We look after fruit farms and packing yards, and want a tracked robot to patrol them by day and night.
It carries a navigation box, a lidar and three turret cameras, and takes other equipment as jobs change.

1. Load: 25 kg of changing equipment on top of its own instruments. Our equipment clamps with M6 slot nuts to two rails with 8 mm grooves, 224 mm apart.
2. Instruments: the lidar is 102 mm across, with four M4 threads on an 80 mm circle, and needs a level view all round. The cameras are 122 mm across, with three M4 threads on a 90 mm circle, and watch ahead and both sides. A square-on bump into a wall must not reach any of them.
3. Size: at most 800 mm long, 650 mm wide and 650 mm high, for gates and trellis wires. At most 80 kg without the load, for our hoist.
4. Ground: climb a 25 degree bank for a minute and a 100 mm kerb, pass a 70 mm stub under the middle of the body, turn on the spot, and stay put on the bank when power fails.
5. Drive: at least 1 m/s. The system is 24 V and 600 W, counting rated motor output plus instruments. Two hours on a charge, moving half the time.
6. Weather: IP67, 0 to 40 degrees C, with mud and stones in the running gear.
7. A stop button must cut the drive but leave the navigation computer running.
8. Service: a worn track is changed with the wheels left on. The instruments lift off as one unit.
9. Volume and cost: 50 a year. Build cost at most 12,000 euros each without lidar, cameras and computer; tooling at most 20,000 euros in all.
10. The maker is a sheet-metal and machine shop with two fitters.

# The design

**What the ground asks of each track**

I size the drive at the limits: 80 kg plus 25 kg, or 1,030 N. Rolling resistance is taken as a tenth of the weight. One sprocket turn lays 443 mm of track, so the pull acts at 70.6 mm.

- Bank: 1,030 × sin 25° + 93 = 528 N, or 18.6 N·m per sprocket.
- Turn on the spot: the wheels stand over 510 mm and the tracks 430 mm apart. At a friction of 0.7 the scrub is 0.7 × 1,030 × 0.51 / 4 = 92 N·m. That takes 214 N per track, 265 N with rolling, or 18.7 N·m.
- Holding on the bank: 435 N, or 15.4 N·m per sprocket.

A 250 W, 3,000 rpm motor behind a 20:1 reducer gives 0.8 × 20 × 0.94 = 15 N·m rated and 30 N·m peak. Bank and turn therefore run above the rating for short spells. Track speed is 150 rpm × 0.443 m = 1.1 m/s. A spring-applied brake of 2 N·m on each motor holds 40 N·m at the sprocket.

**Where things go**

| Question | Chosen | Rejected, and why |
|---|---|---|
| Motors | lengthwise, with right-angle reducers | end to end: two motors with brake and encoder need 2 × 178 = 356 mm, and the hull is 295 mm inside |
| Last road wheel | 55 mm behind the sprocket axle | under the axle: support behind the estimated mass centre falls from 306 to 251 mm, and the robot sits on its tail sooner at a kerb |
| Middle wheels | four a side, on rockers that swing 10° | all fixed: no wheel could give the 9 mm that a rocker allows |
| Hull | welded steel | aluminium of the same gauge: saves 6 to 7 kg, which the mass limit doesn't need, and makes the watertight welds dearer |
| Navigation box | cast | milled from solid: a 280 × 280 × 89 block weighs 19 kg |

The rear wheel's place costs grip. The belt wraps the sprocket by 79°, with 4.8 lugs in mesh, where a wheel under the axle would give about 6. At peak torque each lug carries 426 / 4.8 = 89 N on a 28 × 13 mm root, or 0.24 MPa, which rubber bears.

In front, the belt slopes from 22 to 156 mm above the floor, so a 100 mm edge meets a ramp.

**Keeping the belt on, and getting it off**

The idler stands on a slide, pushed forward by an M10 screw. The screw sits in a sprung plunger. At peak pull in reverse, 426 N in both strands puts about 680 N on the slide; the spring's 900 N preload leaves 220 N for what tension the slack side keeps. A stone pushes the plunger back by up to 8 mm.

The slide runs back 45 mm, which frees an estimated 67 mm of belt. Lifting 10 mm lugs over every rim takes 2π × 10 = 63 mm.

The sprocket's tooth gaps are open at both sides and deeper than the lugs, so mud is pressed out.

**Keeping loads off small parts**

With the spring at its stop and the motor at peak torque, the belt pulls the sprocket sideways with about 1.4 kN. Two 6004 bearings in their own housing take it: 1.4 × 69 / 36 = 2.7 kN on the outer one. The reducer sees little but torque.

The end wheels run on stub axles, because the belt's pull would tip a rocker there. If one wheel takes twice the full weight and the belt's pull of up to 2.0 kN, its 12 mm axle root sees (2,060 + 1,980) × 17.5 / 170 = 416 MPa, which tempered 42CrMo4 bears, as it yields at 650 MPa or more.

The payload rails' centrelines lie 26 mm inside the lid screws, so the lid carries their load only a short way to the hull's rim.

**A dry hull and a warm box**

The hull is welded all round. Its sponge gaskets close from 3 to 2 mm on hard stops, and its nuts are blind. Membrane vents even out the pressure.

There is no fan. The computer's 35 W passes through an aluminium block and 2 mm of gap filler to the box floor, with 35 × 0.002 / (3 × 0.0072) = 3 K across the filler.

The lidar stands highest, with its window from 493 mm up; the cameras stay below 465 mm. Posts under the shelf's wings put the side cameras' own frequency near 70 Hz (estimate), above the tread's 1.1 / 0.020 = 55 Hz.

**Supply and stop**

A 24 V, 30 Ah pack lies low in the nose, against the motors' weight behind. A 60 A fuse, main switch and contactor feed two motor drivers. One contact of the stop button opens the feed of contactor and brakes, the other the drivers' enable. The computer's supply branches off ahead of the contactor.

Leads to the deck lid lie in loops, so it lifts 300 mm still plugged in. Camera and lamp leads enter the box through glands in its floor.

**Pieces and how 50 a year are made**

| Pieces | Material | Process, and what it asks |
|---|---|---|
| Hull | S235, 2 and 2.5 mm; lifting eyes 6 mm | laser, fold, weld; one bend radius |
| Lid, fenders, skirts, plates | 5052 | laser, some folded; pressed-in nuts |
| Track frames | 6061, 10 mm | laser, then reamed for pins |
| Housings, wheels, idlers | 6061 | turned; bearing seats true to each other |
| Output shafts, idler axles, rocker pins, stub axles | 42CrMo4 | turned; output shaft ground |
| Sprocket halves | PA6 | turned, gaps milled through |
| Box and cover | A356 | sand cast; 1.5° draft, machined rims |
| Caps, crowns, lamp bezel | PA12 | powder printed, no mould |
| Track | NR on aramid cords | pressed in a mould, the one costly tool |

Motors, reducers, brakes, bearings, seals, battery, flood lamp and instruments are bought.

**Building and servicing**

Weld, coat and leak-test the hull. Fit equipment plate and battery tray, then the output cartridges and gearmotors, then boards and rear panel. The track frames are built on the bench and bolted on; wheels, sprockets and belts follow. Then come battery, deck, rails and fenders.

The instruments are built as one kit, held by four screws. It comes off with those, one plug and two aerial leads. For a belt change the kit comes off first, because its wings stand over the rear fenders. Then skirt and fenders come off and the wheels stay.

**Against the brief**

- 25 kg load: within the drive's peak torque. Rails: groove and spacing met, room missed. With the kit on, only 88 mm of each rail is free, at the back, where the aerial stands up between the rails. Slot nuts go in there with the end cap out. Larger equipment needs the kit off. Its slot nuts slide amidships from the rails' ends, once the kit's own nuts there are out: the rail screws' button heads are sunk 1.5 mm into the groove's floor, and nuts like the kit's pass 0.6 mm above them while their screws hold them up against the groove's lips. A nut left lying on the floor catches on the heads, which stand 2.2 − 1.5 = 0.7 mm proud. Cap heads on the floor would stand 2.7 mm in their way. To clamp amidships with the kit on, feet under the kit's tubes must free the rails there. 650 − 557 = 93 mm of height is left, and the buyer must say if that is enough; the cameras' frequency and the kerb must then be checked with the kit raised.
- Lidar view: met. Instrument fixings: met, four M4 holes on 80 mm and three on 90 mm. Camera directions: met, though the cameras tilt no lower than 5° above level. Whether their lenses' field still takes in the ground must be asked of their maker.
- Wall bump: met. The tread leads the camera shelf by 19 mm, and by 11 with the idler springs closed; by then the lamp bezel touches too.
- Size: met, 720 × 571 × 557 mm, and 730 long with the belts fully taken up.
- Mass: 65 kg intended, though my tally of estimates reaches 73; to be weighed.
- Bank and turning: torque met; motor heating to be tested.
- Kerb: to be tested. It needs a friction of about 0.7 (estimate), and 25 kg on the rear rails moves the mass centre some 55 mm the wrong way. That leaves 306 − 55 = 251 mm behind it, which I rejected for the wheel: 25 kg must ride amidships, where the kit leaves no room until it has its feet. An inclination sensor on the controller board stops the climb short of the tipping angle and lets the robot back down; that angle is still to be worked out, from the weighed robot's mass centre.
- Stub: met, 80 mm under the hull. The frames beside the tracks hang down to 32 mm.
- Holding: met, 40 against 15.4 N·m. The brakes have no hand release, so a dead robot must be lifted. Four eyes are welded to the hull's top slopes, without a hole in the hull, and sized for all 105 kg on any two of them. On slings of 1 m each then pulls 515 / 0.94 = 550 N, which puts less than 30 MPa on its welds. Such slings pass the front camera by 40 mm, and the lidar by more; shorter ones come too near. The 2 mm sheet under the eyes is still to be proof-loaded before the first lift. The buyer's hoist is only promised 80 kg, so the equipment comes off before a lift.
- Speed: met, 1.1 m/s. System: 24 V met, power not shown. 2 × 250 + 81 = 581 W, and the flood lamp adds 18 W, which leaves 1 W of the 600 on partly estimated draws. These are to be measured, and the lamp dimmed or made smaller if they run over.
- Two hours: about 215 W average (estimate), 430 of 720 Wh; to be tested.
- IP67, 0 to 40 °C, mud and stones: to be tested.
- Stop button: met by the circuit. On the deck, equipment on the rear rails would cover the button, so it sits in the rear panel. Its low head ends 12 mm short of the tread, so a flat wall behind can't press it; a head of 39 mm would leave 5 mm, less than the tread's 6 mm ribs can give. A post between the tracks can still press it, and stops the robot.
- Track change: to be tested, with about 4 mm to spare. Kit lifts off whole: met.
- Volume and maker: not shown. The processes need few tools, but 50 a year is about one a week, and the hours this asks of the two fitters and the machines are still to be added up.
- Cost and tooling: not costed; both must be priced against 12,000 and 20,000 euros before release. Steel hull, printed nylon and a single large mould serve them.

**Open points**

Not yet in the model that follows, and both holding up its release:

- the tipping angle, at which the climb must stop
- feet under the kit, after the buyer's answer

Build cost and tooling must also be priced before release.

design.py (build123d, millimetres) builds the pieces and their assembly, and ends with product, the parts list, where each made piece names the folder of its shop programs. Part 1 of 5:

FILE: design.py
"""Tracked patrol robot: a skid-steered base with a navigation box, a lidar and three turret cameras.

The nose points to -y; the robot's left is +x.
"""
import functools
import math

from build123d import *


LEFT, RIGHT = 1, -1
SIDES = (LEFT, RIGHT)
FRONT, REAR = -1, 1
ENDS = (FRONT, REAR)
ON_FLOOR = (Align.CENTER, Align.CENTER, Align.MIN)
HANGING = (Align.CENTER, Align.CENTER, Align.MAX)

# Metric threads and their standard parts
PITCH = {3: 0.5, 4: 0.7, 5: 0.8, 6: 1, 8: 1.25, 10: 1.5, 12: 1.75}
CLEAR = {3: 3.4, 4: 4.5, 5: 5.5, 6: 6.6, 8: 9}
CAP_HEAD = {3: (5.5, 2.5), 4: (7, 3), 5: (8.5, 4), 6: (10, 5), 8: (13, 6)}  # ISO 4762: head, key
BUTTON_HEAD = {3: (5.7, 1.65, 2), 4: (7.6, 2.2, 2.5), 5: (9.5, 2.75, 3), 6: (10.5, 3.3, 4)}  # ISO 7380: head, height, key
HEXAGON = {4: (7, 2.8, 3.2), 6: (10, 4, 5.2), 8: (13, 5.3, 6.8), 10: (16, 6.4, 8.4), 12: (18, 7.5, 10.8)}  # flats, bolt head, nut
CLINCH = {3: (4.2, 6.3, 1.5), 4: (5.4, 7.9, 2), 5: (6.4, 8.7, 2)}  # hole, body, height
STANDOFF_HOLE, STANDOFF_H = 4.2, 8
SUNK_HEAD = {6: (13.44, 4), 8: (17.92, 5), 10: (22.4, 6)}  # ISO 10642: head, key
BLIND_NUT = {4: (5.2, 10, 7), 5: (6.2, 11, 8)}  # clinch nuts with a closed barrel: barrel, height, thread
RIVET_NUT = {4: (6, 9, 12, (3.5, 10)), 5: (7, 10, 15, (5, 12.5))}  # closed-end and sealed: hole, head, length, where the thread begins and ends
FLOOR_STANDOFF, FLOOR_STANDOFF_THREAD = (7.1, 12), (5, 7.5)  # blind and self-clinching: hole, length
BIG_BEARING = (20, 42, 12)  # 6004
SMALL_BEARING = (12, 28, 8)  # 6001
KEY_W, KEY_SEAT, KEY_WAY = 6, 3.5, 2.8  # DIN 6885: width, depth in the shaft, depth in the hub
WASHERS = {4: (4.3, 9, 0.8), 5: (5.3, 10, 1), 6: (6.4, 12, 1.6), 12: (13, 24, 2.5)}  # ISO 7089: bore, outside, thickness
BONDED_SEAL, BONDED_LIP_BORE, BONDED_LIP = (8.25, 11, 1), 6.7, 0.15  # M6: its steel ring, and how far the free lip stands out
BEND_R = 2.5

# Closed-cell sponge is drawn at its free thickness; the gap is what a hard stop leaves it
GASKET_T, GASKET_GAP, GASKET_INSET = 3, 2, 0.5
BOX_GASKET_T, BOX_GASKET_GAP = 1.5, WASHERS[5][2]
PAD_T, PAD_GAP = 8, 5.5

# Tracks
TRACK_X, TRACK_W = 215, 100
CARCASS, RIB_H = 8, 6
RIBS, RIB_FOOT, RIB_TOP, RIB_SWEEP = 86, 13.5, 7.5, 40  # the flanks lean far enough to leave the mould
LUGS, LUG_W, LUG_H, LUG_FOOT, LUG_TIP = 86, 28, 10, 13, 4  # so close that five mesh with the sprocket
LUG_FLARE = 2.5  # a lug's sides lean in by so much, and the mouths of the wheels' grooves open alike
PLY_T, PLY_WINDOW = 1.2, (20, 10)  # the aramid cords, in the middle of the carcass and from edge to edge
AXLE_Y, AXLE_Z, DRUM_D = 265, 203, 133  # idlers in front, sprockets behind
WHEEL_D, WHEEL_W = 80, 68
WHEEL_Z = RIB_H + CARCASS + WHEEL_D / 2
LUG_WAY = LUG_W + 2
# The end wheels, where the track turns, are fixed to the frame, and the last lies far enough back to carry the robot up a 115 step
FIRST_WHEEL_Y, WHEEL_STEP, WHEEL_COUNT = -190, 102, 6
WHEEL_YS = [FIRST_WHEEL_Y + WHEEL_STEP * k for k in range(WHEEL_COUNT)]
END_WHEEL_YS, ROCKER_WHEEL_YS = (WHEEL_YS[0], WHEEL_YS[-1]), WHEEL_YS[1:-1]
ROCKER_Z, ROCKER_ARM, ROCKER_SWING = 90, WHEEL_STEP / 2, 10
ROCKER_YS = [y + ROCKER_ARM for y in ROCKER_WHEEL_YS[::2]]

# Hull
HULL_X, SHELL_T, SIDE_T = 150, 2, 2.5
BELLY_Z, DECK_Z, NOSE_Y, TAIL_Y = 80, 273, -320, 325
HULL_LINE = [(-295, DECK_Z), (NOSE_Y, 243.5), (NOSE_Y, 168), (-258, BELLY_Z),
             (285, BELLY_Z), (TAIL_Y, 130), (TAIL_Y, 250), (311, DECK_Z)]  # chin and tail lie inside the tracks' outline
WALL_X = HULL_X - SIDE_T
FLOOR_Z = BELLY_Z + SHELL_T
LID_T, RIM_T = 3, SHELL_T
RIM_Z = DECK_Z - LID_T - GASKET_GAP
LID_X, LID_YS = 146, (-291, 305)
HATCH_X, HATCH_YS = 126, (-270, 283)
LID_SCREW_X, LID_SCREW_YS = 138, [-282 + 64 * k for k in range(10)]
LID_SCREWS = ([(side * LID_SCREW_X, y) for side in SIDES for y in LID_SCREW_YS]
              + [(x, y) for y in (LID_SCREW_YS[0], LID_SCREW_YS[-1]) for x in (-79, 0, 79)])
DECK_SOCKET, SOCKET_D = (36, 150), 16
AERIAL_AT = (-42, 190)  # on the rear deck, where no wall can touch it
FRAME_BOSS, FRAME_BOSS_THREAD = [(16, 18.5), (13, SIDE_T)], (8, 15)  # turned steps are (diameter, length)
BOSS_PLAY = 0.2
LIFT_X, LIFT_T, LIFT_HOLE = 126, 6, 12  # lifting eyes, with room for a shackle beside the fenders
LIFT_Z, LIFT_R, LIFT_OUT = 275, 12, 6  # they end below the rails' top, and stand clear of the lid
TRAY_Z = BELLY_Z + FLOOR_STANDOFF[1]

# Payload rails: 40 x 16 profile with a groove of series 8
RAIL_X, RAIL_W, RAIL_H, RAIL_Y, RAIL_L = 112, 40, 16, -267, 540
GROOVE_W, GROOVE_LIP, GROOVE_DEEP, GROOVE_ROOM = 8, 4.5, 12.2, 20
RAIL_VOID, RAIL_VOID_X, RAIL_CAP_T = (5, 11), 15, 3
RAIL_SCREW_YS = [-215 + 120 * k for k in range(5)]
RAIL_SCREW_SEAT = (8.4, 1.5)  # sunk into the groove's floor, so that slot nuts pass over the heads; the cutter comes down the groove and takes 0.2 off each lip, which isn't drawn
RAIL_SCREWS = [(side * RAIL_X, y) for side in SIDES for y in RAIL_SCREW_YS]
RAIL_TOP = DECK_Z + RAIL_H

# Light bar, about its middle
LIGHT_Z, BEZEL_T = 208, 15
BEZEL_LINE = [(HULL_X, 34.5), (HULL_X, -34), (62, -34), (53, -41)]
BEZEL_SCREWS, BEZEL_GASKET_H = [(side * 89, up * 29) for side in SIDES for up in (1, -1)], 66
WINDOW_LINE = [(109, 13), (112, -13)]
DIFFUSER, DIFFUSER_SEAT = (232, 32, 3), 9
DIFFUSER_STEP, DIFFUSER_JOINT = 1, (2, 1)  # a step locates it; behind that, silicone at its ends and sides takes up the growth in heat
LIGHT_BOARD, LIGHT_BOARD_HOLES, LIGHT_PLUG = (256, 38), [(-123, 0), (123, 0)], (96, 0)
LIGHT_WELL, LIGHT_WELL_PLAY = 10, 0.5  # the LEDs stand back in the nose, for an even glow
BOARD_T = 1.6

# Rear panel, seen from behind
PANEL_Z, PANEL, PANEL_T, PANEL_WINDOW = 190, (124, 112), 3, (86, 82)
PANEL_SCREWS = [(side * 53, up) for side in SIDES for up in (-46, 0, 46)]
SWITCH_AT, CHARGE_AT, VENT_AT = (-20, -15), (23, -15), (32, 24)
STOP_AT = (0, 24)  # its low head ends 12 short of the tread, so a wall behind can't press it
BUTTON_HOLE, VENT_D, CHARGE_D = 22.3, 12, 20
PANEL_Y = TAIL_Y + GASKET_GAP + PANEL_T

# Track drive
RATIO, EFFICIENCY, TEETH = 20, 0.94, 22
MOTOR_RPM, MOTOR_RATED, MOTOR_PEAK = 3000, 0.8, 1.6  # N m, at 13 A and at the driver's 25 A
REDUCER_X, REDUCER_W, REDUCER_SQUARE, REDUCER_NECK = 134, 84, 80, 25
MOTOR_X = REDUCER_X - REDUCER_W / 2
MOTOR_Y = AXLE_Y - REDUCER_SQUARE / 2 - REDUCER_NECK
MOTOR_D, MOTOR_L, MOTOR_FLANGE, MOTOR_PILOT, MOTOR_SHAFT = 76, 125, 8, 50, 11
MOTOR_SCREWS = [(u * 32, v * 32) for u in ENDS for v in ENDS]
MOTOR_KEY_AT, BRAKE_KEY_AT = -14, MOTOR_L + 12
BRAKE_L, BRAKE_PCD, BRAKE_BORE = 37, 66, 10
ENCODER_D, ENCODER_L, ENCODER_PCD = 36, 16, 44
SPIGOT_D, FLANGE_D, FLANGE_T, BARREL_D = 74, 106, 7, 50
HOUSING_PCD, REDUCER_PCD = 94, 62
SEAT = [(110, 14), (FLANGE_D, SIDE_T)]  # it comes through the wall, so that no lap joint leads past the O-ring
SEAT_BORE, SEAT_THREAD = [(SPIGOT_D + 0.4, SEAT[0][1] + SIDE_T)], (6, 10.5)
HOUSING = [(SPIGOT_D, HULL_X - REDUCER_X), (FLANGE_D, FLANGE_T), (BARREL_D, 41)]
HOUSING_BORE = [(42.01, 4.05), (44.5, 1.85), (42.01, 48.1), (35, 8), (22, 2)]  # DIN 472 groove, 6004 seats H7 that the outer rings slide into, seal seat, dirt lip
O_RING, O_RING_GROOVE = (78, 2), (2.8, 1.5)
CIRCLIP_X, DRIVE_BEARING_XS = 138.15, (140, 176)
SEAL_X, SEAL_W = 189, 7  # its sprung lip faces the weather, with grease before it
V_RING_W, V_RING_SEAT, V_RING_GRIP, V_RING_PRESS = 6, 46, 0.6, 0.3  # V-35A: it turns with the hub, and its lip runs on the housing's end
SHAFT_X, SHAFT_END_D, SHAFT_CONE = 76, 18, 2.8  # the cone of 20 degrees leads the shaft through the seal, and seats the hub
SHAFT = [(17.98, 62), (20.01, 14), (25, 24), (20.01, 24), ((20.01, 17.98), SHAFT_CONE), (17.98, 26.7)]  # 6004 seats k6; reducer and hub slide on, over their keys
SHAFT_KEYS, SHAFT_THREAD = [(30, 32), (139, 20)], (8, 18)  # keys: place along the shaft, length
HUB_D, HUB_L, HUB_FLANGE_D, HUB_FLANGE_T, HUB_PCD = 34, 30, 82, 6, 66
HUB = [(HUB_D, (HUB_L - HUB_FLANGE_T) / 2), (HUB_FLANGE_D, HUB_FLANGE_T), (HUB_D, (HUB_L - HUB_FLANGE_T) / 2)]
HUB_BORE = [((20, SHAFT_END_D), SHAFT_CONE), (SHAFT_END_D, HUB_L - 2 * SHAFT_CONE), ((SHAFT_END_D, 20), SHAFT_CONE)]
END_WASHER = (8.4, 23, 4)
DOWEL, DOWEL_AT, DOWEL_HOLE = (6, 20), (0, HUB_PCD / 2), (6.2, 10.5)  # the halves fit only with their teeth in line, and their blind holes shut it in
SPROCKET_W, SPROCKET_WEB, V_RING_ROOM = 40, 15, 4
SPROCKET = [(DRUM_D, SPROCKET_W / 2)]
SPROCKET_BORE = [(HUB_FLANGE_D + 0.4, HUB_FLANGE_T / 2), (HUB_D + 0.2, SPROCKET_WEB - HUB_FLANGE_T / 2 - V_RING_ROOM), (V_RING_SEAT, V_RING_ROOM), (84, SPROCKET_W / 2 - SPROCKET_WEB)]
POCKET_LINE, POCKET_R = [(7.5, 70), (4.1, 51)], 3.2  # half width, radius; the gaps are open at both sides and deeper than the lugs, to let mud out

# Track frame and tensioner
FRAME_T = 10
FRAME_X = HULL_X + FRAME_T
SLIDE_NOSE, SLIDE_TAIL, SLIDE_H, SLIDE_T, SLIDE_HEEL = 33, 182, 56, 16, (12, 25)  # the heel's length and height
FRAME_LINE = [(-AXLE_Y - SLIDE_NOSE, AXLE_Z + SLIDE_H / 2), (-AXLE_Y - SLIDE_NOSE, AXLE_Z - SLIDE_H / 2), (-207, 32), (-173, 32), (-148, 66), (278, 66), (303, 32), (343, 32),
              (343, 80), (305, 143), (225, 143), (65, 236), (-250, 236)]
FRAME_WINDOWS = [[(-236, 162), (-214, 122), (-102, 122), (-102, 162)], [(-68, 122), (-16, 122), (-16, 162), (-68, 162)], [(16, 122), (110, 122), (110, 148), (16, 148)],
                 [(-284, 188), (-220, 188), (-220, 220), (-284, 220)], [(-32, 174), (34, 174), (34, 206), (-32, 206)]]
FRAME_BOLTS = [(-255, 160), (-200, 100), (-130, 100), (-85, 160), (65, 100), (248, 100), (285, 110), (130, 165)]
# From the drawn place, where a new track lies taut: forward takes up 16 mm of track, and back frees enough to lift its lugs over every rim
SLIDE_RANGE = (-10, 45)
SLIDE_PINS, SLIDE_PIN_UP, SLIDE_FLOOR = (67, 148), 13, 9.8  # the pins lie high and the screw low, against the track's pull, which tips the slide
SLIDE_PIN_SEAT, SLIDE_PIN_THREAD = 10, (6, 11.5)
SLIDE_PIN = [(9.97, 3), (13.95, SLIDE_FLOOR + 0.3), (20, 5.5)]  # its shoulder stands on the frame, so the slide's play doesn't depend on the plate
SLIDE_PIN_AXES = [(along - AXLE_Y, AXLE_Z + SLIDE_PIN_UP) for along in SLIDE_PINS]
SLOT_TRAVEL, SLOT_W, SLOT_HEAD_W = SLIDE_RANGE[1] - SLIDE_RANGE[0], 14.1, 21
# The tension screw stands in a sprung plunger. Its 900 N hold the track at full pull in reverse; a stone in the track pushes it back.
RECOIL, SPRING_WIRE, SPRING_D, SPRING_COILS, SPRING_FREE, SPRING_L = 8, 5, 31, 6, 71, 56
LUG_BLOCK, LUG_BORE, LUG_SCREW_STEP, LUG_THREAD = (20, 56, 32), 16, 19, (8, 18)
ADJUSTER_L, ADJUSTER_X, ADJUSTER_Z = 80, FRAME_X + LUG_BLOCK[2] / 2, 187
RING_GROOVE, RING_T = (15.2, 1.1), 1  # DIN 471 16 x 1
PLUNGER_Y, PLUNGER_HEAD, PLUNGER_FLATS, PLUNGER_THREAD, PLUNGER_BORE = -22, 10, (24, 7), (10, 20), 10.5
PLUNGER = [(SPRING_D, PLUNGER_HEAD), (20, SPRING_L - RECOIL), (15.95, RECOIL + LUG_BLOCK[0] + RING_T - RING_GROOVE[1]), RING_GROOVE, (15.95, 3)]
LUG_Y = PLUNGER_Y + PLUNGER_HEAD + SPRING_L + LUG_BLOCK[0] / 2
LUG_SCREWS = [(LUG_Y, ADJUSTER_Z + up * LUG_SCREW_STEP) for up in ENDS]
IDLER_AXLE = [(26, 3), (20.06, 12.5), (19.99, 77.5), (9.5, 3), (12, 19.5, 1.2)]  # the bearings slide on, and the nut clamps them
IDLER_AXLE_X, AXLE_HEAD_SEAT = FRAME_X + 0.5, (27, 3.5)
BEARING_FLOAT = 0.2  # one outer ring of each wheel stands clear of its shoulder, so that the pair isn't preloaded
IDLER_W, IDLER_DISH = 72, (122, 19)
IDLER_RIM, IDLER_FLARE = (DRUM_D, (IDLER_W - LUG_WAY) / 2), (DRUM_D, DRUM_D - 2 * LUG_H)
IDLER = [IDLER_RIM, (IDLER_FLARE, LUG_FLARE), (56, LUG_WAY - 2 * LUG_FLARE), (IDLER_FLARE[::-1], LUG_FLARE), IDLER_RIM]
IDLER_SPAN = IDLER_W - 2 * (IDLER_DISH[1] + BIG_BEARING[2])  # between its bearings
IDLER_BORE = [IDLER_DISH, (41.98, BIG_BEARING[2]), (36, IDLER_SPAN - BEARING_FLOAT), (41.98, BIG_BEARING[2] + BEARING_FLOAT), IDLER_DISH]  # 6004 seats N7
IDLER_HOLES, IDLER_HOLE_D, IDLER_PCD = 8, 20, 82
COLLAR, SLEEVE, IDLER_WASHER = (20.2, 26, 22), (20.2, 26, IDLER_SPAN), (12.5, 26, 6)  # bore, outside, length
POST_SQUARE, SKIRT_POST, GUIDE_Y, GUIDE_SCREW_YS = 14, (0, 150), 15, (-40, 40)
GUIDE_POSTS = [(GUIDE_Y + y, 224) for y in GUIDE_SCREW_YS]
POSTS, POST_THREAD = GUIDE_POSTS + [SKIRT_POST], (6, 17)
GUIDE_Z = GUIDE_POSTS[0][1] + POST_SQUARE / 2
GUIDE, GUIDE_GROOVE, GUIDE_LEAD, GUIDE_SCREW_SEAT = (58, 140, AXLE_Z + DRUM_D / 2 - 0.3 - GUIDE_Z), (LUG_WAY + 2, 14), 4, 8.7
GUIDE_MOUTH = (5, 20)  # each end of the groove opens by so much a side, over this length

# Rockers and road wheels
CHEEK_T, CHEEK_HUB_R, CHEEK_END_R, CHEEK_HUB_HOLE, CHEEK_AXLE_HOLE = 4, 20, 15, 22, 12.1
SPACER = (12.2, 16, 19)  # one between a wheel's bearings, and one outside each
BEARING_SET = SPACER[2] + 2 * SMALL_BEARING[2]
ROCKER_W = BEARING_SET + 2 * SPACER[2] + 2 * CHEEK_T
ROCKER_HUB = [(CHEEK_HUB_HOLE + 0.04, CHEEK_T), (26, ROCKER_W - 2 * CHEEK_T), (CHEEK_HUB_HOLE + 0.04, CHEEK_T)]
ROCKER_HUB_BORE = [(18, ROCKER_W)]
PIN_SEAT, PIN_FOOT, PIN_THREAD = 14, [(13.97, 3), (36, 6)], (10, 15.5)  # a spigot and a broad collar, drawn onto the frame from behind
PIN_X = FRAME_X - PIN_FOOT[0][1]
ROCKER_PIN = [*PIN_FOOT, (26, 7.3), (15.95, ROCKER_W + 2.4), (9.5, 2.5), (12, 16.5, 1.2)]
PIN_END_X = PIN_X + sum(step[1] for step in ROCKER_PIN[:-2])
STUB_AXLE = [*PIN_FOOT, (22, 28.5), (16, 3), (11.99, BEARING_SET + SPACER[2] - 1)]
WHEEL_DISH = (72, (WHEEL_W - BEARING_SET) / 2)
WHEEL_RIM, WHEEL_FLARE = (WHEEL_D, (WHEEL_W - LUG_WAY) / 2), (WHEEL_D, WHEEL_D - 2 * LUG_H)
WHEEL = [WHEEL_RIM, (WHEEL_FLARE, LUG_FLARE), (38, LUG_WAY - 2 * LUG_FLARE), (WHEEL_FLARE[::-1], LUG_FLARE), WHEEL_RIM]
WHEEL_BORE = [WHEEL_DISH, (27.98, SMALL_BEARING[2]), (24, SPACER[2] - BEARING_FLOAT), (27.98, SMALL_BEARING[2] + BEARING_FLOAT), WHEEL_DISH]  # 6001 seats N7
WHEEL_AXLE, WHEEL_AXLE_THREAD = [(11.99, ROCKER_W - 2)], (8, 13)
PEG_SEAT, PEG = 12, [(12.04, 9.5), (16, 6.5), (14, 12), (16, 1.5)]
STOP_RING, STOP_REACH = (26, 13.4, 12), 40  # the ring is stretched into the peg's groove

# Fenders, about the peak in the middle of the track
PEAK_Y, PEAK_Z, FENDER_T = -40, 337, 2
FENDER_SLOPE, FENDER_L = {FRONT: 6.5, REAR: 5}, {FRONT: 272, REAR: 385}  # the rear one and its cap stand 23 or more off the tread
FENDER_HALF, FENDER_BEVEL, FENDER_LIP = TRACK_X - HULL_X, 16, 40
FENDER_FOOT_Z, FENDER_ARCH = 238, {FRONT: (-215, 262), REAR: (195, 262)}
FENDER_SCREW_Z, FENDER_SCREW_YS = 247, {FRONT: (-190, -90), REAR: (90, 175)}
FENDER_SCREWS = [(y, FENDER_SCREW_Z) for end in ENDS for y in FENDER_SCREW_YS[end]]
LIP_SCREW_DROP, LIP_SCREWS = 30, {FRONT: (60, 230), REAR: (60, 340)}
INSERT_W, INSERT_PADS = 25, [(25, 118), (135, 150), (165, 182), (198, 250)]
ANTENNA_AT, ANTENNA_HOLE = (-33, 246), 6.5
CAP_L, CAP_DROP, CAP_TONGUE, CAP_RELIEF, CAP_SCREW_BACK, CAP_RIB = 12, 20, 16, 5, 9, (8, 11)
CROWN_L, CROWN_T, CROWN_SCREW = 20, 2, 11
SKIRT_X, SKIRT_T, SKIRT_DROP, SKIRT_R = TRACK_X + FENDER_HALF, 2, 18, 25
SKIRT_LINE = [(-322, 250), (-258, 123), (310, 123), (340, 190)]
TRIM_WALL, TRIM_DEEP, TRIM_GRIP = 2.5, 7, 0.2
TRIM_DROP = {FRONT: 6, REAR: FENDER_LIP - SKIRT_DROP + 4}  # behind, it ends under the fender's lip

# Battery and base electronics
BATTERY, BATTERY_Y, BATTERY_POLES, BATTERY_SOCKET = (230, 170, 140), -155, [(85, 65), (-85, 65)], (-85, 5)
TRAY_T, TRAY_HALF, TRAY_LIP, PAD_W, PAD_Y = 2, 106, 25, 20, 72
TRAY_SCREWS = [(side * 95, end * 60) for side in SIDES for end in ENDS]
STRAP_W, STRAP_SCREWS = 100, [(side * 35, end * 98) for side in SIDES for end in ENDS]
BATTERY_Z = TRAY_Z + TRAY_T + PAD_GAP
STRAP_TOP = BATTERY_Z + BATTERY[2] + PAD_GAP + TRAY_T
# The drivers lie ahead of the motors and the controller between them, so that every plug is reached from the hatch
PLATE_LINE, PLATE_T = [(122, -46), (122, 76), (52, 76), (52, 272)], 3
PLATE_SCREWS = [(side * x, y) for side in SIDES for x, y in ((70, -35), (45, 60), (45, 190))]
DRIVER, DRIVER_AT, DRIVER_HOLES = (74, 100), (70, -7), [(u * 32, v * 45) for u in ENDS for v in ENDS]
DRIVER_PLUGS = {"supply": (0, 40), "motor": (0, -40), "signal": (-31.5, -28), "dump": (28, 27)}
RESISTOR, RESISTOR_AT, RESISTOR_FOOT, RESISTOR_LUG = (50, 15, 15), (87, 56), (8, 2), (10, 8)  # feet: width, thickness; solder lugs: reach, height
RESISTOR_HOLES = [(end * 19.85, end * 10.7) for end in ENDS]
CONTROLLER, CONTROLLER_Y, CONTROLLER_HOLES = (160, 76), 120, [(u * 75, v * 33) for u in ENDS for v in ENDS]
CONTROLLER_PLUGS = {"left driver": (57, 31), "left encoder": (38, 31), "left brake": (21, 31), "light": (3, 31), "deck": (-34, 31), "supply": (-60, 31),
                    "right driver": (57, -31), "right encoder": (38, -31), "right brake": (21, -31), "contactor": (3, -31), "stop": (-20, -31), "receiver": (-50, -31)}
CONTACTOR, CONTACTOR_AT, FUSE, FUSE_AT, RECEIVER, RECEIVER_AT = (40, 60, 50), (0, 237), (26, 60, 20), (0, -7), (26, 46, 14), (-37, 237)
SMALL_FUSE, LOGIC_FUSE_AT, CHARGE_FUSE_AT = (18, 50, 16), (36, 237), (-30, 30)  # the second stands on the battery's strap
STUD_STEP, STUD_H, THERMAL_PAD, THERMAL_PAD_AT = 15, 10, (46, 36, 6), (0, 8)

# Navigation kit
TUBE, TUBE_WALL, TUBE_Y, TUBE_L = (40, 25), 2, -255, 440
TUBE_SCREW_YS, ACCESS_D = (-243, 170), 11  # the tubes' screws lie clear of the shelf, so the kit lifts off whole
BOX_Y = -60  # so far back that the tracks meet a wall before the front camera does
BOX_POST_YS, WING_POST_Y = (BOX_Y - 105, BOX_Y + 105), 130  # with a post under each wing, the cameras swing at 70 Hz, above the tread's 55
KIT_POST_YS = (*BOX_POST_YS, WING_POST_Y)
BOX_POSTS, WING_POSTS = [(side * RAIL_X, y) for side in SIDES for y in BOX_POST_YS], [(side * RAIL_X, WING_POST_Y) for side in SIDES]
KIT_POSTS = BOX_POSTS + WING_POSTS
KIT_POST = (CLEAR[6], 16, 25)  # bore, outside, length
TUBE_TOP = RAIL_TOP + TUBE[1]
SHELF_Z, SHELF_T = TUBE_TOP + KIT_POST[2], 5
BOX_Z = SHELF_Z + SHELF_T
BOX_W, BOX_H, BOX_WALL, BOX_R, BOX_DRAFT = 280, 89, 4, 9, 1.5
BOX_LEAN = math.tan(math.radians(BOX_DRAFT))
COVER_H, COVER_EDGE, COVER_FACET = 22, 4, (18, 10)  # a facet at each upper corner: along the edges, down
PRY_X, PRY_SLOT, PRY_H = 122, (17, 4), 2  # slots in the box's rim, to lever the cover off
BOX_CORNERS, CORNER_D, CORNER_THREAD = [(u * 129, v * 129) for u in ENDS for v in ENDS], 17, (5, 14)
BOX_PAD_H, BOX_BOSS_H, BOX_BOSS_THREAD = 7, 16, (4, 9)
BOX_FOOT_H, BOX_FOOT_THREAD = 15, (6, 9.5)  # blind from below, so no screw passes the floor
BOX_BOSSES = [(side * 112, y) for side in SIDES for y in (-70, 70)]
GLAND_Y, GLAND_XS, BOX_VENT_X = 114, [-60, -36, -12, 36, 60, 84], -84
COAX_Y, COAX_UPS, COAX_D = -75, (82, 65), 6.35
COVER_Z = BOX_Z + BOX_H + BOX_GASKET_GAP
COVER_SEAT, COVER_THREAD, COVER_BOSS_H = 10, (5, 13.5), 19
TOP_PLATE, TOP_PLATE_T, TOP_PLATE_CORNER = 250, 4, 12
RISER, RISER_CORNER = (152, 124, 14), 12
RISER_Z = COVER_Z + COVER_H + TOP_PLATE_T
RISER_SCREWS, RISER_WINDOW = [(u * 66, v * 40) for u in ENDS for v in ENDS], 56
LIDAR_Z = RISER_Z + RISER[2]
LIDAR_D, LIDAR_BASE_H, LIDAR_WINDOW_H, LIDAR_CAP_H, LIDAR_FINS = 102, 19, 46, 18, 48
LIDAR_PCD, LIDAR_SCREW_SEAT, LIDAR_LEAD = 80, 8, 55
CAMERA_D, CAMERA_BASE_H, CAMERA_PCD, BALL_UP, BALL_R, SNOUT_D, SNOUT_OUT = 122, 17, 90, 62, 45, 79, 37
CAMERA_TILTS = (5, 80)
CAMERAS = [((0, BOX_Y - 203), 0, -95, 12), ((200, 110), -120, -15, 30), ((-200, 110), -120, 180, 30)]  # place, the way the lock screw faces, pan, tilt
CAMERA_HOLE_TURN = 90  # from the lock screw to the first fixing hole
LENSES = [(-17, 1, 24), (18, 1, 17)]  # thermal and visible: across, up, diameter
EMITTERS = [(-6, -24, 8), (6, -24, 8)]
THERMAL_RING, VIDEO_SEAT = 27.5, (24, 0.8)
WING_R, WING_HEEL, SHELF_REAR_Y, TONGUE_R = 66, (94, 148), BOX_Y + 155, 63
WING_ROOT_Y = PEAK_Y  # the wings sweep back behind the crowns, and stand clear above the rear fenders
CAMERA_LEAD_HOLE, FRONT_LEAD, FRONT_LEAD_SLOT = 24, (22, BOX_Y - 173), (44, 12)
FLOOD, FLOOD_Y, FLOOD_Z, FLOOD_LENSES, FLOOD_STEP = (140, 36, 46), BOX_Y - 185, 315, 6, 20
FLOOD_LENS_WELL = (7, 1.5)
FLOOD_SCREWS, FLOOD_PIVOT = [(u * 64, v * 11) for u in ENDS for v in ENDS], 22
FLOOD_GLAND_X, FLOOD_GLAND_OUT = 20, 8
BRACKET_T, BRACKET_W, BRACKET_FOOT, BRACKET_SCREWS = 2, 30, 22, (-7, 7)
BRACKET_SCREW_X = FLOOD[0] / 2 - 11
COUPLER_AT, COUPLER_D = (72, BOX_Y - 55), 20
CLIP_REACH, CLIP_T = 19, 2

# Inside the box, about its middle
BOX_PLATE, BOX_PLATE_Y, BOX_PLATE_T = (244, 210), -15, 2
BOX_PLATE_Z = BOX_Z + BOX_BOSS_H
COMPUTER, COMPUTER_AT = (120, 100, 52), (-40, -66)
HEAT_BLOCK = (90, 80, 10)  # under the computer; gap filler closes the way down to the cast floor
FILLER_T = BOX_BOSS_H - BOX_WALL - HEAT_BLOCK[2]
ROUTER, ROUTER_AT = (70, 76, 25), (65, -78)
SWITCH, SWITCH_PLACE = (100, 52, 30), (-48, 42)
CONVERTER, CONVERTER_AT = (60, 34, 26), (90, -10)
IMU, IMU_AT = (30, 22, 16), (-92, 2)
APP_BOARD, APP_AT, APP_HOLES = (90, 62), (60, 54), [(u * 40, v * 26) for u in ENDS for v in ENDS]
APP_PLUGS = {"supply": (-24, 20), "flood": (0, 20), "lidar": (24, 20), "lidar data": (-36, 0), "computer": (-27, -24), "router": (-11, -24), "switch": (3, -24), "converter": (20, -24)}
UNIT_THREAD, UNIT_SCREW_INSET = (4, 7), 8

# Terminals and sockets of the bought units
PORT_UP, UPPER_PORT_UP, COMPUTER_PORTS, ROUTER_PORT, ROUTER_AERIALS = 16, 35, {"usb": -52, "supply": 20, "network": 48}, -26, (12, -12)
SWITCH_PORTS, SWITCH_ROWS = (-12, 12, 36), (9, 22)  # each network socket has 35 mm or more free in front, for the plug and its boot
STOP_DEEP, ISOLATOR_DEEP, ISOLATOR_STUD, SOCKET_DEEP, PLUG_UP, PLUG_REACH = 47, 46, 10, 16, 26, 30
COAX_OUT, COAX_IN, COUPLER_L, LIDAR_SOCKET = 15, 10, 66, 64
BEND_DIAMETERS, PLUG_IN, POLE_STEP = 3.3, 2, 7.2  # cables: bend radius, where they end above a board, pitch of an XT60 plug
SADDLE_UP, LIGHT_LEAD_Z, LIGHT_SADDLE_YS, COAX_CROSS_Y = 8, 126, (20, -110, -235), BOX_Y - 85  # where clips hold the long leads


# ---------------------------------------------------------------- helpers


def polar(radius, angle):
    return radius * math.cos(math.radians(angle)), radius * math.sin(math.radians(angle))


def ring(pcd, count, start=0):
    """Places on a pitch circle."""
    return [polar(pcd / 2, start + 360 * k / count) for k in range(count)]


def mirrored(half):
    """An outline from its +x half."""
    return [*half, *((-x, y) for x, y in reversed(half))]


def moved(points, by):
    return [(x + by[0], y + by[1]) for x, y in points]


def length_of(steps):
    return sum(step[1] for step in steps)


def diameters(step):
    """A step's diameter at its start and at its end; a cone gives them as a pair."""
    return step[0] if isinstance(step[0], tuple) else (step[0], step[0])


def contour(steps, bore=False, edge=0.5):
    """The (radius, z) corners of turned steps from z = 0, with lead-in chamfers. A step's third size is its own chamfer."""
    points, z = [], 0
    for k, (d, length, *own) in enumerate(steps):
        if isinstance(d, tuple):
            points += [(d[0] / 2, z), (d[1] / 2, z := z + length)]
            continue
        breaks = []
        for n in (k - 1, k + 1):
            inner = 0 <= n < len(steps)
            proud = (d - diameters(steps[n])[n < k]) / (-2 if bore else 2) if inner else math.inf
            groove = inner and 0 < n < len(steps) - 1 and steps[n][1] <= 3 and not own
            breaks.append(0 if groove or proud < 0.5 else min(own[0] if own else edge, proud if own else proud / 3, length / 4))
        start, end = (round(size, 1) for size in breaks)
        way = 1 if bore else -1
        points += [(d / 2 + way * start, z), (d / 2, z + start)] if start else [(d / 2, z)]
        z += length
        points += [(d / 2, z - end), (d / 2 + way * end, z)] if end else [(d / 2, z)]
    return list(dict.fromkeys(points))


def turned(steps, bore=None):
    """The half section of a turned piece, to revolve about z."""
    inside = contour(bore, True) if bore else [(0, 0), (0, length_of(steps))]
    return half_section(contour(steps) + inside[::-1])


def half_section(points):
    with BuildSketch(Plane.XZ) as section:
        Polygon(*points, align=None)
    return section.sketch


def shifted(line, by):
    """A polyline moved sideways, to its left."""
    points = [Vector(*p) for p in line]
    normals = [Vector(a.Y - b.Y, b.X - a.X).normalized() for a, b in zip(points, points[1:])]
    pairs = zip([normals[0], *normals], [*normals, normals[-1]])
    return [p + (m + n) * (by / (1 + m.dot(n))) for p, (m, n) in zip(points, pairs)]


def bent_edge(line, by, thickness):
    """One face of bent sheet whose metal lies left of the line: straight runs and bend arcs."""
    points = shifted(line, by)
    with BuildLine() as edge:
        last = points[0]
        for a, b, c in zip(points, points[1:], points[2:]):
            into, onward = (b - a).normalized(), (c - b).normalized()
            radius = BEND_R + (thickness - by if into.cross(onward).Z > 0 else by)
            back = radius * math.tan(math.radians(into.get_angle(onward)) / 2)
            Line(last, b - into * back)
            TangentArc(b - into * back, last := b + onward * back, tangent=into)
        Line(last, points[-1])
    return edge.line


def bent(line, thickness):
    """The section of bent sheet."""
    near, far = shifted(line, 0), shifted(line, thickness)
    with BuildSketch() as section:
        with BuildLine():
            add([*bent_edge(line, 0, thickness).edges(), *bent_edge(line, thickness, thickness).edges()])
            Line(near[0], far[0])
            Line(near[-1], far[-1])
        make_face()
    return section.sketch


def tangent(a, b):
    """The direction, from the centres, of the line that touches two circles (x, y, r) on the right of the way from a to b."""
    return math.degrees(math.atan2(b[1] - a[1], b[0] - a[0]) - math.acos((a[2] - b[2]) / math.dist(a[:2], b[:2])))


def on_circle(circle, angle, grown=0):
    x, y = polar(circle[2] + grown, angle)
    return circle[0] + x, circle[1] + y


def wrapped(circles, grown=0):
    """The outline drawn taut round circles (x, y, r), given anticlockwise."""
    with BuildSketch() as outline:
        with BuildLine():
            for before, this, after in zip([circles[-1], *circles], circles, [*circles[1:], circles[0]]):
                enter, leave = tangent(before, this), tangent(this, after)
                ThreePointArc(*(on_circle(this, enter + (leave - enter) % 360 * part, grown) for part in (0, 0.5, 1)))
                Line(on_circle(this, leave, grown), on_circle(after, leave, grown))
        make_face()
    return outline.sketch


def holes(places, diameter):
    """Round holes in the sketch that is being drawn."""
    with Locations(*places):
        Circle(diameter / 2, mode=Mode.SUBTRACT)


def tapped(d, depth):
    """Blind tapped holes at the current places, drilled two pitches deeper."""
    Cylinder(d / 2, depth, align=HANGING, mode=Mode.SUBTRACT)
    Cylinder(round(d - PITCH[d], 1) / 2, depth + 2 * PITCH[d], align=HANGING, mode=Mode.SUBTRACT)


def facing(at, z, x=None):
    return Location(Plane(origin=at, z_dir=z, x_dir=x or ((0, 1, 0) if z[0] else (1, 0, 0))))


def outward(side, x, y, z):
    """A place on one side, with its z pointing away from the hull and its x to the tail."""
    return facing((side * x, y, z), (side, 0, 0))


def inward(side, x, y, z):
    return facing((side * x, y, z), (-side, 0, 0))


def under(x, y, z):
    return facing((x, y, z), (0, 0, -1))


OVER = Rot(180, 0, 0)


# ---------------------------------------------------------------- hull: a welded steel tub

FLOOR_STANDOFFS = moved(TRAY_SCREWS, (0, BATTERY_Y)) + PLATE_SCREWS


def hull_inside_y(end, z):
    """Where the inside of the nose's or the tail's top slope passes a height."""
    a, b = shifted(HULL_LINE, SHELL_T)[:2] if end == FRONT else shifted(HULL_LINE, SHELL_T)[-2:]
    return a.X + (b.X - a.X) * (z - a.Y) / (b.Y - a.Y)


def light_opening():
    with BuildSketch() as opening:
        RectangleRounded(*(size + 2 * LIGHT_WELL_PLAY for size in LIGHT_BOARD), 2)
    return opening.sketch


def make_hull_shell():
    with BuildPart() as shell:
        extrude(Plane.YZ * bent(HULL_LINE, SHELL_T), HULL_X, both=True)
        with BuildSketch(Plane.XZ.offset(-NOSE_Y)):
            with Locations(*[(x, LIGHT_Z + up) for x, up in BEZEL_SCREWS]):
                Circle(RIVET_NUT[4][0] / 2)
            with Locations((0, LIGHT_Z)):
                add(light_opening())
        extrude(amount=-SHELL_T, mode=Mode.SUBTRACT)
        with Locations(*[(x, y, FLOOR_Z) for x, y in FLOOR_STANDOFFS]):
            Hole(FLOOR_STANDOFF[0] / 2, SHELL_T)
        with BuildSketch(Plane.XZ.offset(-TAIL_Y)):
            with Locations((0, PANEL_Z)):
                RectangleRounded(*PANEL_WINDOW, 5)
                with Locations(*PANEL_SCREWS):
                    Circle(RIVET_NUT[5][0] / 2)
        extrude(amount=SHELL_T, mode=Mode.SUBTRACT)
    return shell.part


def make_hull_side():
    inside = shifted(HULL_LINE, SHELL_T)
    with BuildPart() as side:
        with BuildSketch(Plane.YZ):
            with BuildLine():
                add(bent_edge(HULL_LINE, SHELL_T, SHELL_T).edges())
                Polyline(inside[0], (LID_YS[0], DECK_Z), (LID_YS[1], DECK_Z), inside[-1])
            make_face()
            holes(FRAME_BOLTS, FRAME_BOSS[1][0] + BOSS_PLAY)
            holes(FENDER_SCREWS, CLINCH[5][0])
            holes([(AXLE_Y, AXLE_Z)], SEAT[1][0] + BOSS_PLAY)
        extrude(amount=SIDE_T / 2, both=True)
    return side.part


def deck_outline(half_width, ys, radius):
    with BuildSketch() as outline:
        with Locations((0, sum(ys) / 2)):
            RectangleRounded(2 * half_width, ys[1] - ys[0], radius)
    return outline.sketch


def make_deck_rim():
    with BuildPart() as rim:
        with BuildSketch():
            add(deck_outline(WALL_X, [hull_inside_y(end, RIM_Z) for end in ENDS], 0.5))
            add(deck_outline(HATCH_X, HATCH_YS, 10), mode=Mode.SUBTRACT)
            holes(LID_SCREWS, RIVET_NUT[5][0])
        extrude(amount=RIM_T)
    return rim.part


def make_deck_gasket():
    with BuildPart() as gasket:
        with BuildSketch():
            add(deck_outline(LID_X - GASKET_INSET, [y - end * GASKET_INSET for end, y in zip(ENDS, LID_YS)], 4))
            add(deck_outline(HATCH_X + GASKET_INSET, [y + end * GASKET_INSET for end, y in zip(ENDS, HATCH_YS)], 10), mode=Mode.SUBTRACT)
            holes(LID_SCREWS, RIVET_NUT[5][1] + GASKET_INSET)
        extrude(amount=GASKET_T)
    return gasket.part


def make_deck_lid():
    with BuildPart() as lid:
        with BuildSketch():
            add(deck_outline(LID_X, LID_YS, 4))
            holes(LID_SCREWS, CLEAR[5])
            holes(RAIL_SCREWS, CLINCH[4][0])
            holes([DECK_SOCKET], SOCKET_D + 0.3)
            holes([AERIAL_AT], ANTENNA_HOLE)
        extrude(amount=LID_T)
    return lid.part


def make_frame_boss():
    """A weld boss whose thread doesn't open into the hull."""
    with BuildPart() as boss:
        revolve(turned(FRAME_BOSS), Axis.Z)
        with Locations((0, 0, length_of(FRAME_BOSS))):
            tapped(*FRAME_BOSS_THREAD)
    return boss.part


def lifting_eye(end):
    """Its foot runs down the hull's top slope, nearly from edge to fold."""
    high, low = HULL_LINE[:2] if end == FRONT else HULL_LINE[:-3:-1]
    foot = [tuple(a + (b - a) * part for a, b in zip(high, low)) for part in (0.92, 0.08)]
    y = (high[0] + low[0]) / 2 + end * LIFT_OUT
    corners = [*foot, (y - end * LIFT_R, LIFT_Z + LIFT_R), (y + end * LIFT_R, LIFT_Z + LIFT_R), (y + end * LIFT_R, LIFT_Z - 7)]
    with BuildPart() as eye:
        with BuildSketch(Plane.YZ) as outline:
            Polygon(*corners[::-end], align=None)
            fillet(outline.vertices().group_by(Axis.Y)[-1], 8)
            holes([(y, LIFT_Z)], LIFT_HOLE)
        extrude(amount=LIFT_T / 2, both=True)
    return eye.part


def make_front_lifting_eye():
    return lifting_eye(FRONT)


def make_rear_lifting_eye():
    return lifting_eye(REAR)


def make_drive_seat():
    with BuildPart() as seat:
        revolve(turned(SEAT, SEAT_BORE), Axis.Z)
        with Locations(*[(x, y, length_of(SEAT)) for x, y in ring(HOUSING_PCD, 6, 30)]):
            tapped(*SEAT_THREAD)
    return seat.part


def rail_section():
    with BuildSketch() as section:
        with Locations((0, RAIL_H / 2)):
            RectangleRounded(RAIL_W, RAIL_H, 2)
            with GridLocations(2 * RAIL_VOID_X, 0, 2, 1):
                RectangleRounded(*RAIL_VOID, 1, mode=Mode.SUBTRACT)
        with Locations((0, RAIL_H - (GROOVE_LIP + GROOVE_DEEP) / 2)):
            RectangleRounded(GROOVE_ROOM, GROOVE_DEEP - GROOVE_LIP, 1, mode=Mode.SUBTRACT)
        with Locations((0, RAIL_H)):
            Rectangle(GROOVE_W, 2 * GROOVE_LIP, mode=Mode.SUBTRACT)
    return section.sketch


def make_rail():
    with BuildPart() as rail:
        extrude(Plane.XZ * rail_section(), -RAIL_L)
        with Locations(*[(0, y - RAIL_Y, RAIL_H - GROOVE_DEEP) for y in RAIL_SCREW_YS]):
            Cylinder(RAIL_SCREW_SEAT[0] / 2, RAIL_SCREW_SEAT[1], align=HANGING, mode=Mode.SUBTRACT)
        with Locations(*[(0, y - RAIL_Y, 0) for y in RAIL_SCREW_YS]):
            Hole(CLEAR[4] / 2)
    return rail.part


def make_rail_cap():
    with BuildPart() as cap:
        with BuildSketch():
            RectangleRounded(RAIL_W, RAIL_H, 2)
        extrude(amount=RAIL_CAP_T)
        chamfer(cap.edges().group_by(Axis.Z)[-1], 0.6)
        with BuildSketch():
            with GridLocations(2 * RAIL_VOID_X, 0, 2, 1):
                RectangleRounded(RAIL_VOID[0] + 0.08, RAIL_VOID[1] + 0.08, 1)  # pegs, tight in the rail's voids
        extrude(amount=-10)
        chamfer(cap.edges().group_by(Axis.Z)[0], 0.6)
    return cap.part


# ---------------------------------------------------------------- light bar and rear panel


def make_bezel():
    floor = DIFFUSER_SEAT + 1.5
    with BuildPart() as bezel:
        with BuildSketch():
            Polygon(*mirrored(BEZEL_LINE)[::-1], align=None)
        extrude(amount=BEZEL_T)
        chamfer(bezel.edges().group_by(Axis.Z)[-1], 1)
        for height, half in ((floor, [(115, -16), (112, 16)]), (BEZEL_T, [(144, -24), (139, 22)])):  # facets round the window
            with BuildSketch(Plane.XY.offset(height)):
                Polygon(*mirrored(half), align=None)
        loft(mode=Mode.SUBTRACT)
        for height, half in ((floor, [(52, -39), (78, -15)]), (BEZEL_T + 1.5, [(49, -37), (70, -18)])):  # chin
            with BuildSketch(Plane.XY.offset(height)):
                Polygon(*mirrored(half), align=None)
        loft()
        with BuildSketch():
            Polygon(*mirrored(WINDOW_LINE)[::-1], align=None)
        extrude(amount=BEZEL_T, mode=Mode.SUBTRACT)
        Box(*LIGHT_BOARD, LIGHT_WELL, align=HANGING)
        with Locations((0, 0, -LIGHT_WELL)):
            Box(DIFFUSER[0] + 0.6, DIFFUSER[1] + 0.6, LIGHT_WELL + DIFFUSER_SEAT, align=ON_FLOOR, mode=Mode.SUBTRACT)
            Box(DIFFUSER[0] + 2 * DIFFUSER_JOINT[0], DIFFUSER[1] + 2 * DIFFUSER_JOINT[1], LIGHT_WELL + DIFFUSER_SEAT - DIFFUSER_STEP, align=ON_FLOOR, mode=Mode.SUBTRACT)
            with Locations(*LIGHT_BOARD_HOLES):
                Cylinder(2.3 / 2, LIGHT_WELL, align=ON_FLOOR, mode=Mode.SUBTRACT)
        with Locations(*BEZEL_SCREWS):
            Hole(CLEAR[4] / 2)
    return bezel.part


def make_bezel_gasket():
    with BuildPart() as gasket:
        with BuildSketch():
            RectangleRounded(2 * HULL_X - 4, BEZEL_GASKET_H, 2)
            add(light_opening(), mode=Mode.SUBTRACT)
            with Locations(*[(x, up + math.copysign(3, up)) for x, up in BEZEL_SCREWS]):  # notches for the rivet nuts
                SlotCenterToCenter(6, RIVET_NUT[4][1] + GASKET_INSET, rotation=90, mode=Mode.SUBTRACT)
        extrude(amount=GASKET_T)
    return gasket.part


def make_diffuser():
    with BuildPart() as diffuser:
        with BuildSketch():
            RectangleRounded(*DIFFUSER[:2], 1.5)
        extrude(amount=DIFFUSER[2])
    return diffuser.part


def make_rear_panel():
    with BuildPart() as panel:
        with BuildSketch():
            RectangleRounded(*PANEL, 6)
            holes(PANEL_SCREWS, CLEAR[5])
            holes([SWITCH_AT, STOP_AT], BUTTON_HOLE)
            holes([CHARGE_AT], CHARGE_D + 0.3)
            holes([VENT_AT], VENT_D + 0.3)
        extrude(amount=PANEL_T)
    return panel.part


def make_panel_gasket():
    with BuildPart() as gasket:
        with BuildSketch():
            RectangleRounded(*(size - 2 * GASKET_INSET for size in PANEL), 6)
            RectangleRounded(*PANEL_WINDOW, 5, mode=Mode.SUBTRACT)
            holes(PANEL_SCREWS, RIVET_NUT[5][1] + GASKET_INSET)
        extrude(amount=GASKET_T)
    return gasket.part


# ---------------------------------------------------------------- track drive


def make_bearing_housing():
    flange = HOUSING[0][1]
    with BuildPart() as housing:
        revolve(turned(HOUSING, HOUSING_BORE), Axis.Z)
        with Locations(*ring(HOUSING_PCD, 6, 30), *ring(REDUCER_PCD, 4, 45)):
            Hole(CLEAR[6] / 2)
        with BuildSketch(Plane.XY.offset(flange)):
            Circle((sum(O_RING) + O_RING_GROOVE[0]) / 2)
            Circle((sum(O_RING) - O_RING_GROOVE[0]) / 2, mode=Mode.SUBTRACT)
        extrude(amount=O_RING_GROOVE[1], mode=Mode.SUBTRACT)
    return housing.part


def make_output_shaft():
    with BuildPart() as shaft:
        revolve(turned(SHAFT), Axis.Z)
        with BuildSketch(Plane.YZ.offset(SHAFT_END_D / 2 - KEY_SEAT)):
            for along, length in SHAFT_KEYS:
                with Locations((0, along)):
                    SlotOverall(length, KEY_W, rotation=90)
        extrude(amount=KEY_W, mode=Mode.SUBTRACT)
        with Locations((0, 0, length_of(SHAFT))):
            tapped(*SHAFT_THREAD)
    return shaft.part


def keyway(width, reach, length):
    """A keyway along z, on the +x side of a bore."""
    Box(reach, width, length, align=(Align.MIN, Align.CENTER, Align.MIN), mode=Mode.SUBTRACT)


def make_sprocket_hub():
    with BuildPart() as hub:
        revolve(turned(HUB, HUB_BORE), Axis.Z)
        keyway(KEY_W, SHAFT_END_D / 2 + KEY_WAY, HUB_L)
        with Locations(*ring(HUB_PCD, 4, 45)):
            Hole(CLEAR[6] / 2)
        with Locations(DOWEL_AT):
            Hole(DOWEL[0] / 2)
    return hub.part


def lug_pocket():
    with BuildSketch() as pocket:
        Polygon(*mirrored(POCKET_LINE)[::-1], align=None)
        fillet(pocket.vertices().group_by(Axis.Y)[0], POCKET_R)
    return pocket.sketch

def make_sprocket_half():
    """Two halves face each other on the hub's flange; the gaps between their teeth take the track's lugs."""
    with BuildPart() as half:
        revolve(turned(SPROCKET, SPROCKET_BORE), Axis.Z)
        with BuildSketch():
            with PolarLocations(0, TEETH):
                add(lug_pocket())
        extrude(amount=SPROCKET_W / 2, mode=Mode.SUBTRACT)
        with Locations(*ring(HUB_PCD, 4, 45)):
            Hole(CLEAR[6] / 2)
        with Locations(under(*DOWEL_AT, 0)):
            Hole(DOWEL_HOLE[0] / 2, DOWEL_HOLE[1])
    return half.part


# ---------------------------------------------------------------- tracks

TRACK_WHEELS = [(-AXLE_Y, AXLE_Z, DRUM_D / 2), (WHEEL_YS[0], WHEEL_Z, WHEEL_D / 2), (WHEEL_YS[-1], WHEEL_Z, WHEEL_D / 2), (AXLE_Y, AXLE_Z, DRUM_D / 2)]


@functools.cache
def track_runs():
    """The cord line from the top of the sprocket forward: a straight and an arc for each wheel, as (length, wheel, next wheel, normal, turn)."""
    runs = []
    for before, this, after in zip([TRACK_WHEELS[-1], *TRACK_WHEELS], TRACK_WHEELS, [*TRACK_WHEELS[1:], TRACK_WHEELS[0]]):
        enter = tangent(before, this)
        turn = (tangent(this, after) - enter) % 360
        runs.append((math.dist(on_circle(before, enter), on_circle(this, enter)), before, this, enter, 0))
        runs.append((math.radians(turn) * (this[2] + CARCASS / 2), this, this, enter, turn))
    return runs


TRACK_L = sum(run[0] for run in track_runs())


def on_track(along):
    """The (y, z) place on the track's running face, and the direction in which the tread looks there."""
    along %= TRACK_L
    for length, first, second, normal, turn in track_runs():
        if along <= length + 1e-9:
            part = along / length
            angle = normal + turn * part
            a, b = on_circle(first, angle), on_circle(second, angle)
            return (a[0] + (b[0] - a[0]) * part, a[1] + (b[1] - a[1]) * part), angle
        along -= length


def tooth(x, along, foot, top, low, high):
    """A trapezoid that stands on the track at x."""
    (y, z), angle = on_track(along)
    with BuildSketch(Plane.YZ.offset(x)) as section:
        with Locations(Location((y, z), angle - 90)):
            Polygon(*mirrored([(foot / 2, low), (top / 2, high)]), align=None)
    return section.sketch


def chevron(along):
    """One tread rib: its point leads, and its arms trail to the edges. It is sunk into the carcass."""
    sunk = 1.5
    foot = RIB_FOOT + (RIB_FOOT - RIB_TOP) * sunk / RIB_H
    section, steps = (foot, RIB_TOP, CARCASS - sunk, CARCASS + RIB_H), 4
    angle = on_track(along)[1]
    with BuildPart() as rib:
        if angle == on_track(along - RIB_SWEEP)[1]:
            for side in SIDES:
                arm = Vector(side * TRACK_W / 2, *polar(RIB_SWEEP, angle - 90))
                extrude(tooth(0, along, *section), arm.length, dir=arm.normalized())
        else:
            loft([tooth(TRACK_W / 2 * k / steps, along - RIB_SWEEP * abs(k) / steps, *section) for k in range(-steps, steps + 1)], ruled=True)
    return rib.part


def belt(inner, outer):
    """A band round the wheels, between two heights over their rims."""
    with BuildSketch(Plane.YZ) as band:
        add(wrapped(TRACK_WHEELS, outer))
        add(wrapped(TRACK_WHEELS, inner), mode=Mode.SUBTRACT)
    return band.sketch


def lug():
    """One drive lug, hanging from z = 0 with its width along x. It is sunk into the carcass."""
    sunk = 0.5
    foot, root = LUG_FOOT + (LUG_FOOT - LUG_TIP) * sunk / LUG_H, LUG_W + 2 * LUG_FLARE * sunk / LUG_H
    with BuildPart() as block:
        with BuildSketch(Plane.YZ):
            Polygon(*mirrored([(LUG_TIP / 2, -LUG_H), (foot / 2, sunk)]), align=None)
        extrude(amount=LUG_W, both=True)
        with BuildSketch(Plane.XZ):
            Polygon(*mirrored([(LUG_W / 2 - LUG_FLARE, -LUG_H), (root / 2, sunk)]), align=None)
        extrude(amount=LUG_FOOT, both=True, mode=Mode.INTERSECT)
    return block.part


def lug_places():
    return [Pos(0, *at) * Rot(angle - 90, 0, 0) for at, angle in (on_track(TRACK_L * k / LUGS) for k in range(LUGS))]


def make_cord_ply():
    """The rubber strikes through a window at every other lug, between the two bands of cords."""
    with BuildPart() as ply:
        extrude(belt((CARCASS - PLY_T) / 2, (CARCASS + PLY_T) / 2), TRACK_W / 2, both=True)
        with Locations(*lug_places()[::2]):
            Box(*PLY_WINDOW, CARCASS, align=ON_FLOOR, mode=Mode.SUBTRACT)
    return ply.part


def make_track():
    block = lug()
    with BuildPart() as track:
        extrude(belt(0, CARCASS), TRACK_W / 2, both=True)
        with Locations(*lug_places()):
            add(block)
        add([chevron(TRACK_L * (k + 0.25) / RIBS) for k in range(RIBS)])
        add(make_cord_ply(), mode=Mode.SUBTRACT)
    return track.part


# ---------------------------------------------------------------- track frames, tensioners and rockers

CHEEK_CIRCLES = [(0, 0, CHEEK_HUB_R), (-ROCKER_ARM, WHEEL_Z - ROCKER_Z, CHEEK_END_R), (ROCKER_ARM, WHEEL_Z - ROCKER_Z, CHEEK_END_R)]
CHEEK_BACK = tangent(CHEEK_CIRCLES[2], CHEEK_CIRCLES[0])
STOP_AT_SWING = Vector(CHEEK_HUB_R + STOP_RING[0] / 2, -STOP_REACH).rotate(Axis.Z, CHEEK_BACK + ROCKER_SWING)
PEGS = [(y + arm * STOP_AT_SWING.X, ROCKER_Z + STOP_AT_SWING.Y) for y in ROCKER_YS for arm in ENDS]
ROCKER_AXES, STUB_AXES = [(y, ROCKER_Z) for y in ROCKER_YS], [(y, WHEEL_Z) for y in END_WHEEL_YS]


def track_frame(side):
    """Its back, which lies on the hull, is countersunk for the screws of pins, posts and tension lug."""
    with BuildPart() as frame:
        with BuildSketch(Plane.YZ) as outline:
            Polygon(*FRAME_LINE, align=None)
            for window in FRAME_WINDOWS:
                Polygon(*window, align=None, mode=Mode.SUBTRACT)
            fillet(outline.vertices(), 6)
            holes(FRAME_BOLTS, CLEAR[8])
            holes(PEGS, PEG_SEAT)
        extrude(amount=side * FRAME_T)
        for places, hole, thread in ((ROCKER_AXES + STUB_AXES, PIN_SEAT, PIN_THREAD), (SLIDE_PIN_AXES, SLIDE_PIN_SEAT, SLIDE_PIN_THREAD),
                                     (POSTS, CLEAR[6], POST_THREAD), (LUG_SCREWS, CLEAR[8], LUG_THREAD)):
            with Locations(*[inward(side, 0, y, z) for y, z in places]):
                CounterSinkHole(hole / 2, SUNK_HEAD[thread[0]][0] / 2, counter_sink_angle=90)
    return frame.part


def make_left_track_frame():
    return track_frame(LEFT)


def make_right_track_frame():
    return track_frame(RIGHT)


def plain_turned(steps, bore=None):
    with BuildPart() as piece:
        revolve(turned(steps, bore), Axis.Z)
    return piece.part


def plain_ring(bore, outside, length):
    with BuildPart() as piece:
        Cylinder(outside / 2, length, align=ON_FLOOR)
        Hole(bore / 2)
    return piece.part


def make_rocker_pin():
    with BuildPart() as pin:
        revolve(turned(ROCKER_PIN), Axis.Z)
        with Locations(OVER):
            tapped(*PIN_THREAD)
    return pin.part


def make_stub_axle():
    with BuildPart() as axle:
        revolve(turned(STUB_AXLE), Axis.Z)
        with Locations(OVER):
            tapped(*PIN_THREAD)
        with Locations((0, 0, length_of(STUB_AXLE))):
            tapped(*WHEEL_AXLE_THREAD)
    return axle.part


def make_stop_peg():
    return plain_turned(PEG)


def make_stop_ring():
    with BuildPart() as stop:
        with BuildSketch():
            Circle(STOP_RING[0] / 2)
            holes([(0, 0)], STOP_RING[1])
        extrude(amount=STOP_RING[2])
    return stop.part


def make_frame_post():
    with BuildPart() as post:
        Box(POST_SQUARE, POST_SQUARE, SKIRT_X - FRAME_X, align=ON_FLOOR)
        with Locations(OVER, (0, 0, SKIRT_X - FRAME_X)):
            tapped(*POST_THREAD)
        with Locations(facing((0, 0, TRACK_X - FRAME_X), (0, 1, 0))):
            Hole(5 / 2)
    return post.part


def guide_wall():
    """The +x wall of the guide's groove, with its two mouths."""
    half, end = GUIDE_GROOVE[0] / 2, GUIDE[1] / 2
    return [(half + GUIDE_MOUTH[0], -end), (half, GUIDE_MOUTH[1] - end), (half, end - GUIDE_MOUTH[1]), (half + GUIDE_MOUTH[0], end)]


def make_track_guide():
    with BuildPart() as guide:
        Box(*GUIDE, align=ON_FLOOR)
        chamfer(guide.edges().group_by(Axis.Z)[-1].filter_by(Axis.X), GUIDE_LEAD)
        with BuildSketch(Plane.XY.offset(GUIDE[2])):
            Polygon(*mirrored(guide_wall()), align=None)
        extrude(amount=-GUIDE_GROOVE[1], mode=Mode.SUBTRACT)
        with Locations(*[(0, y, GUIDE[2] - GUIDE_GROOVE[1]) for y in GUIDE_SCREW_YS]):
            CounterBoreHole(CLEAR[5] / 2, 10 / 2, GUIDE_SCREW_SEAT)
    return guide.part
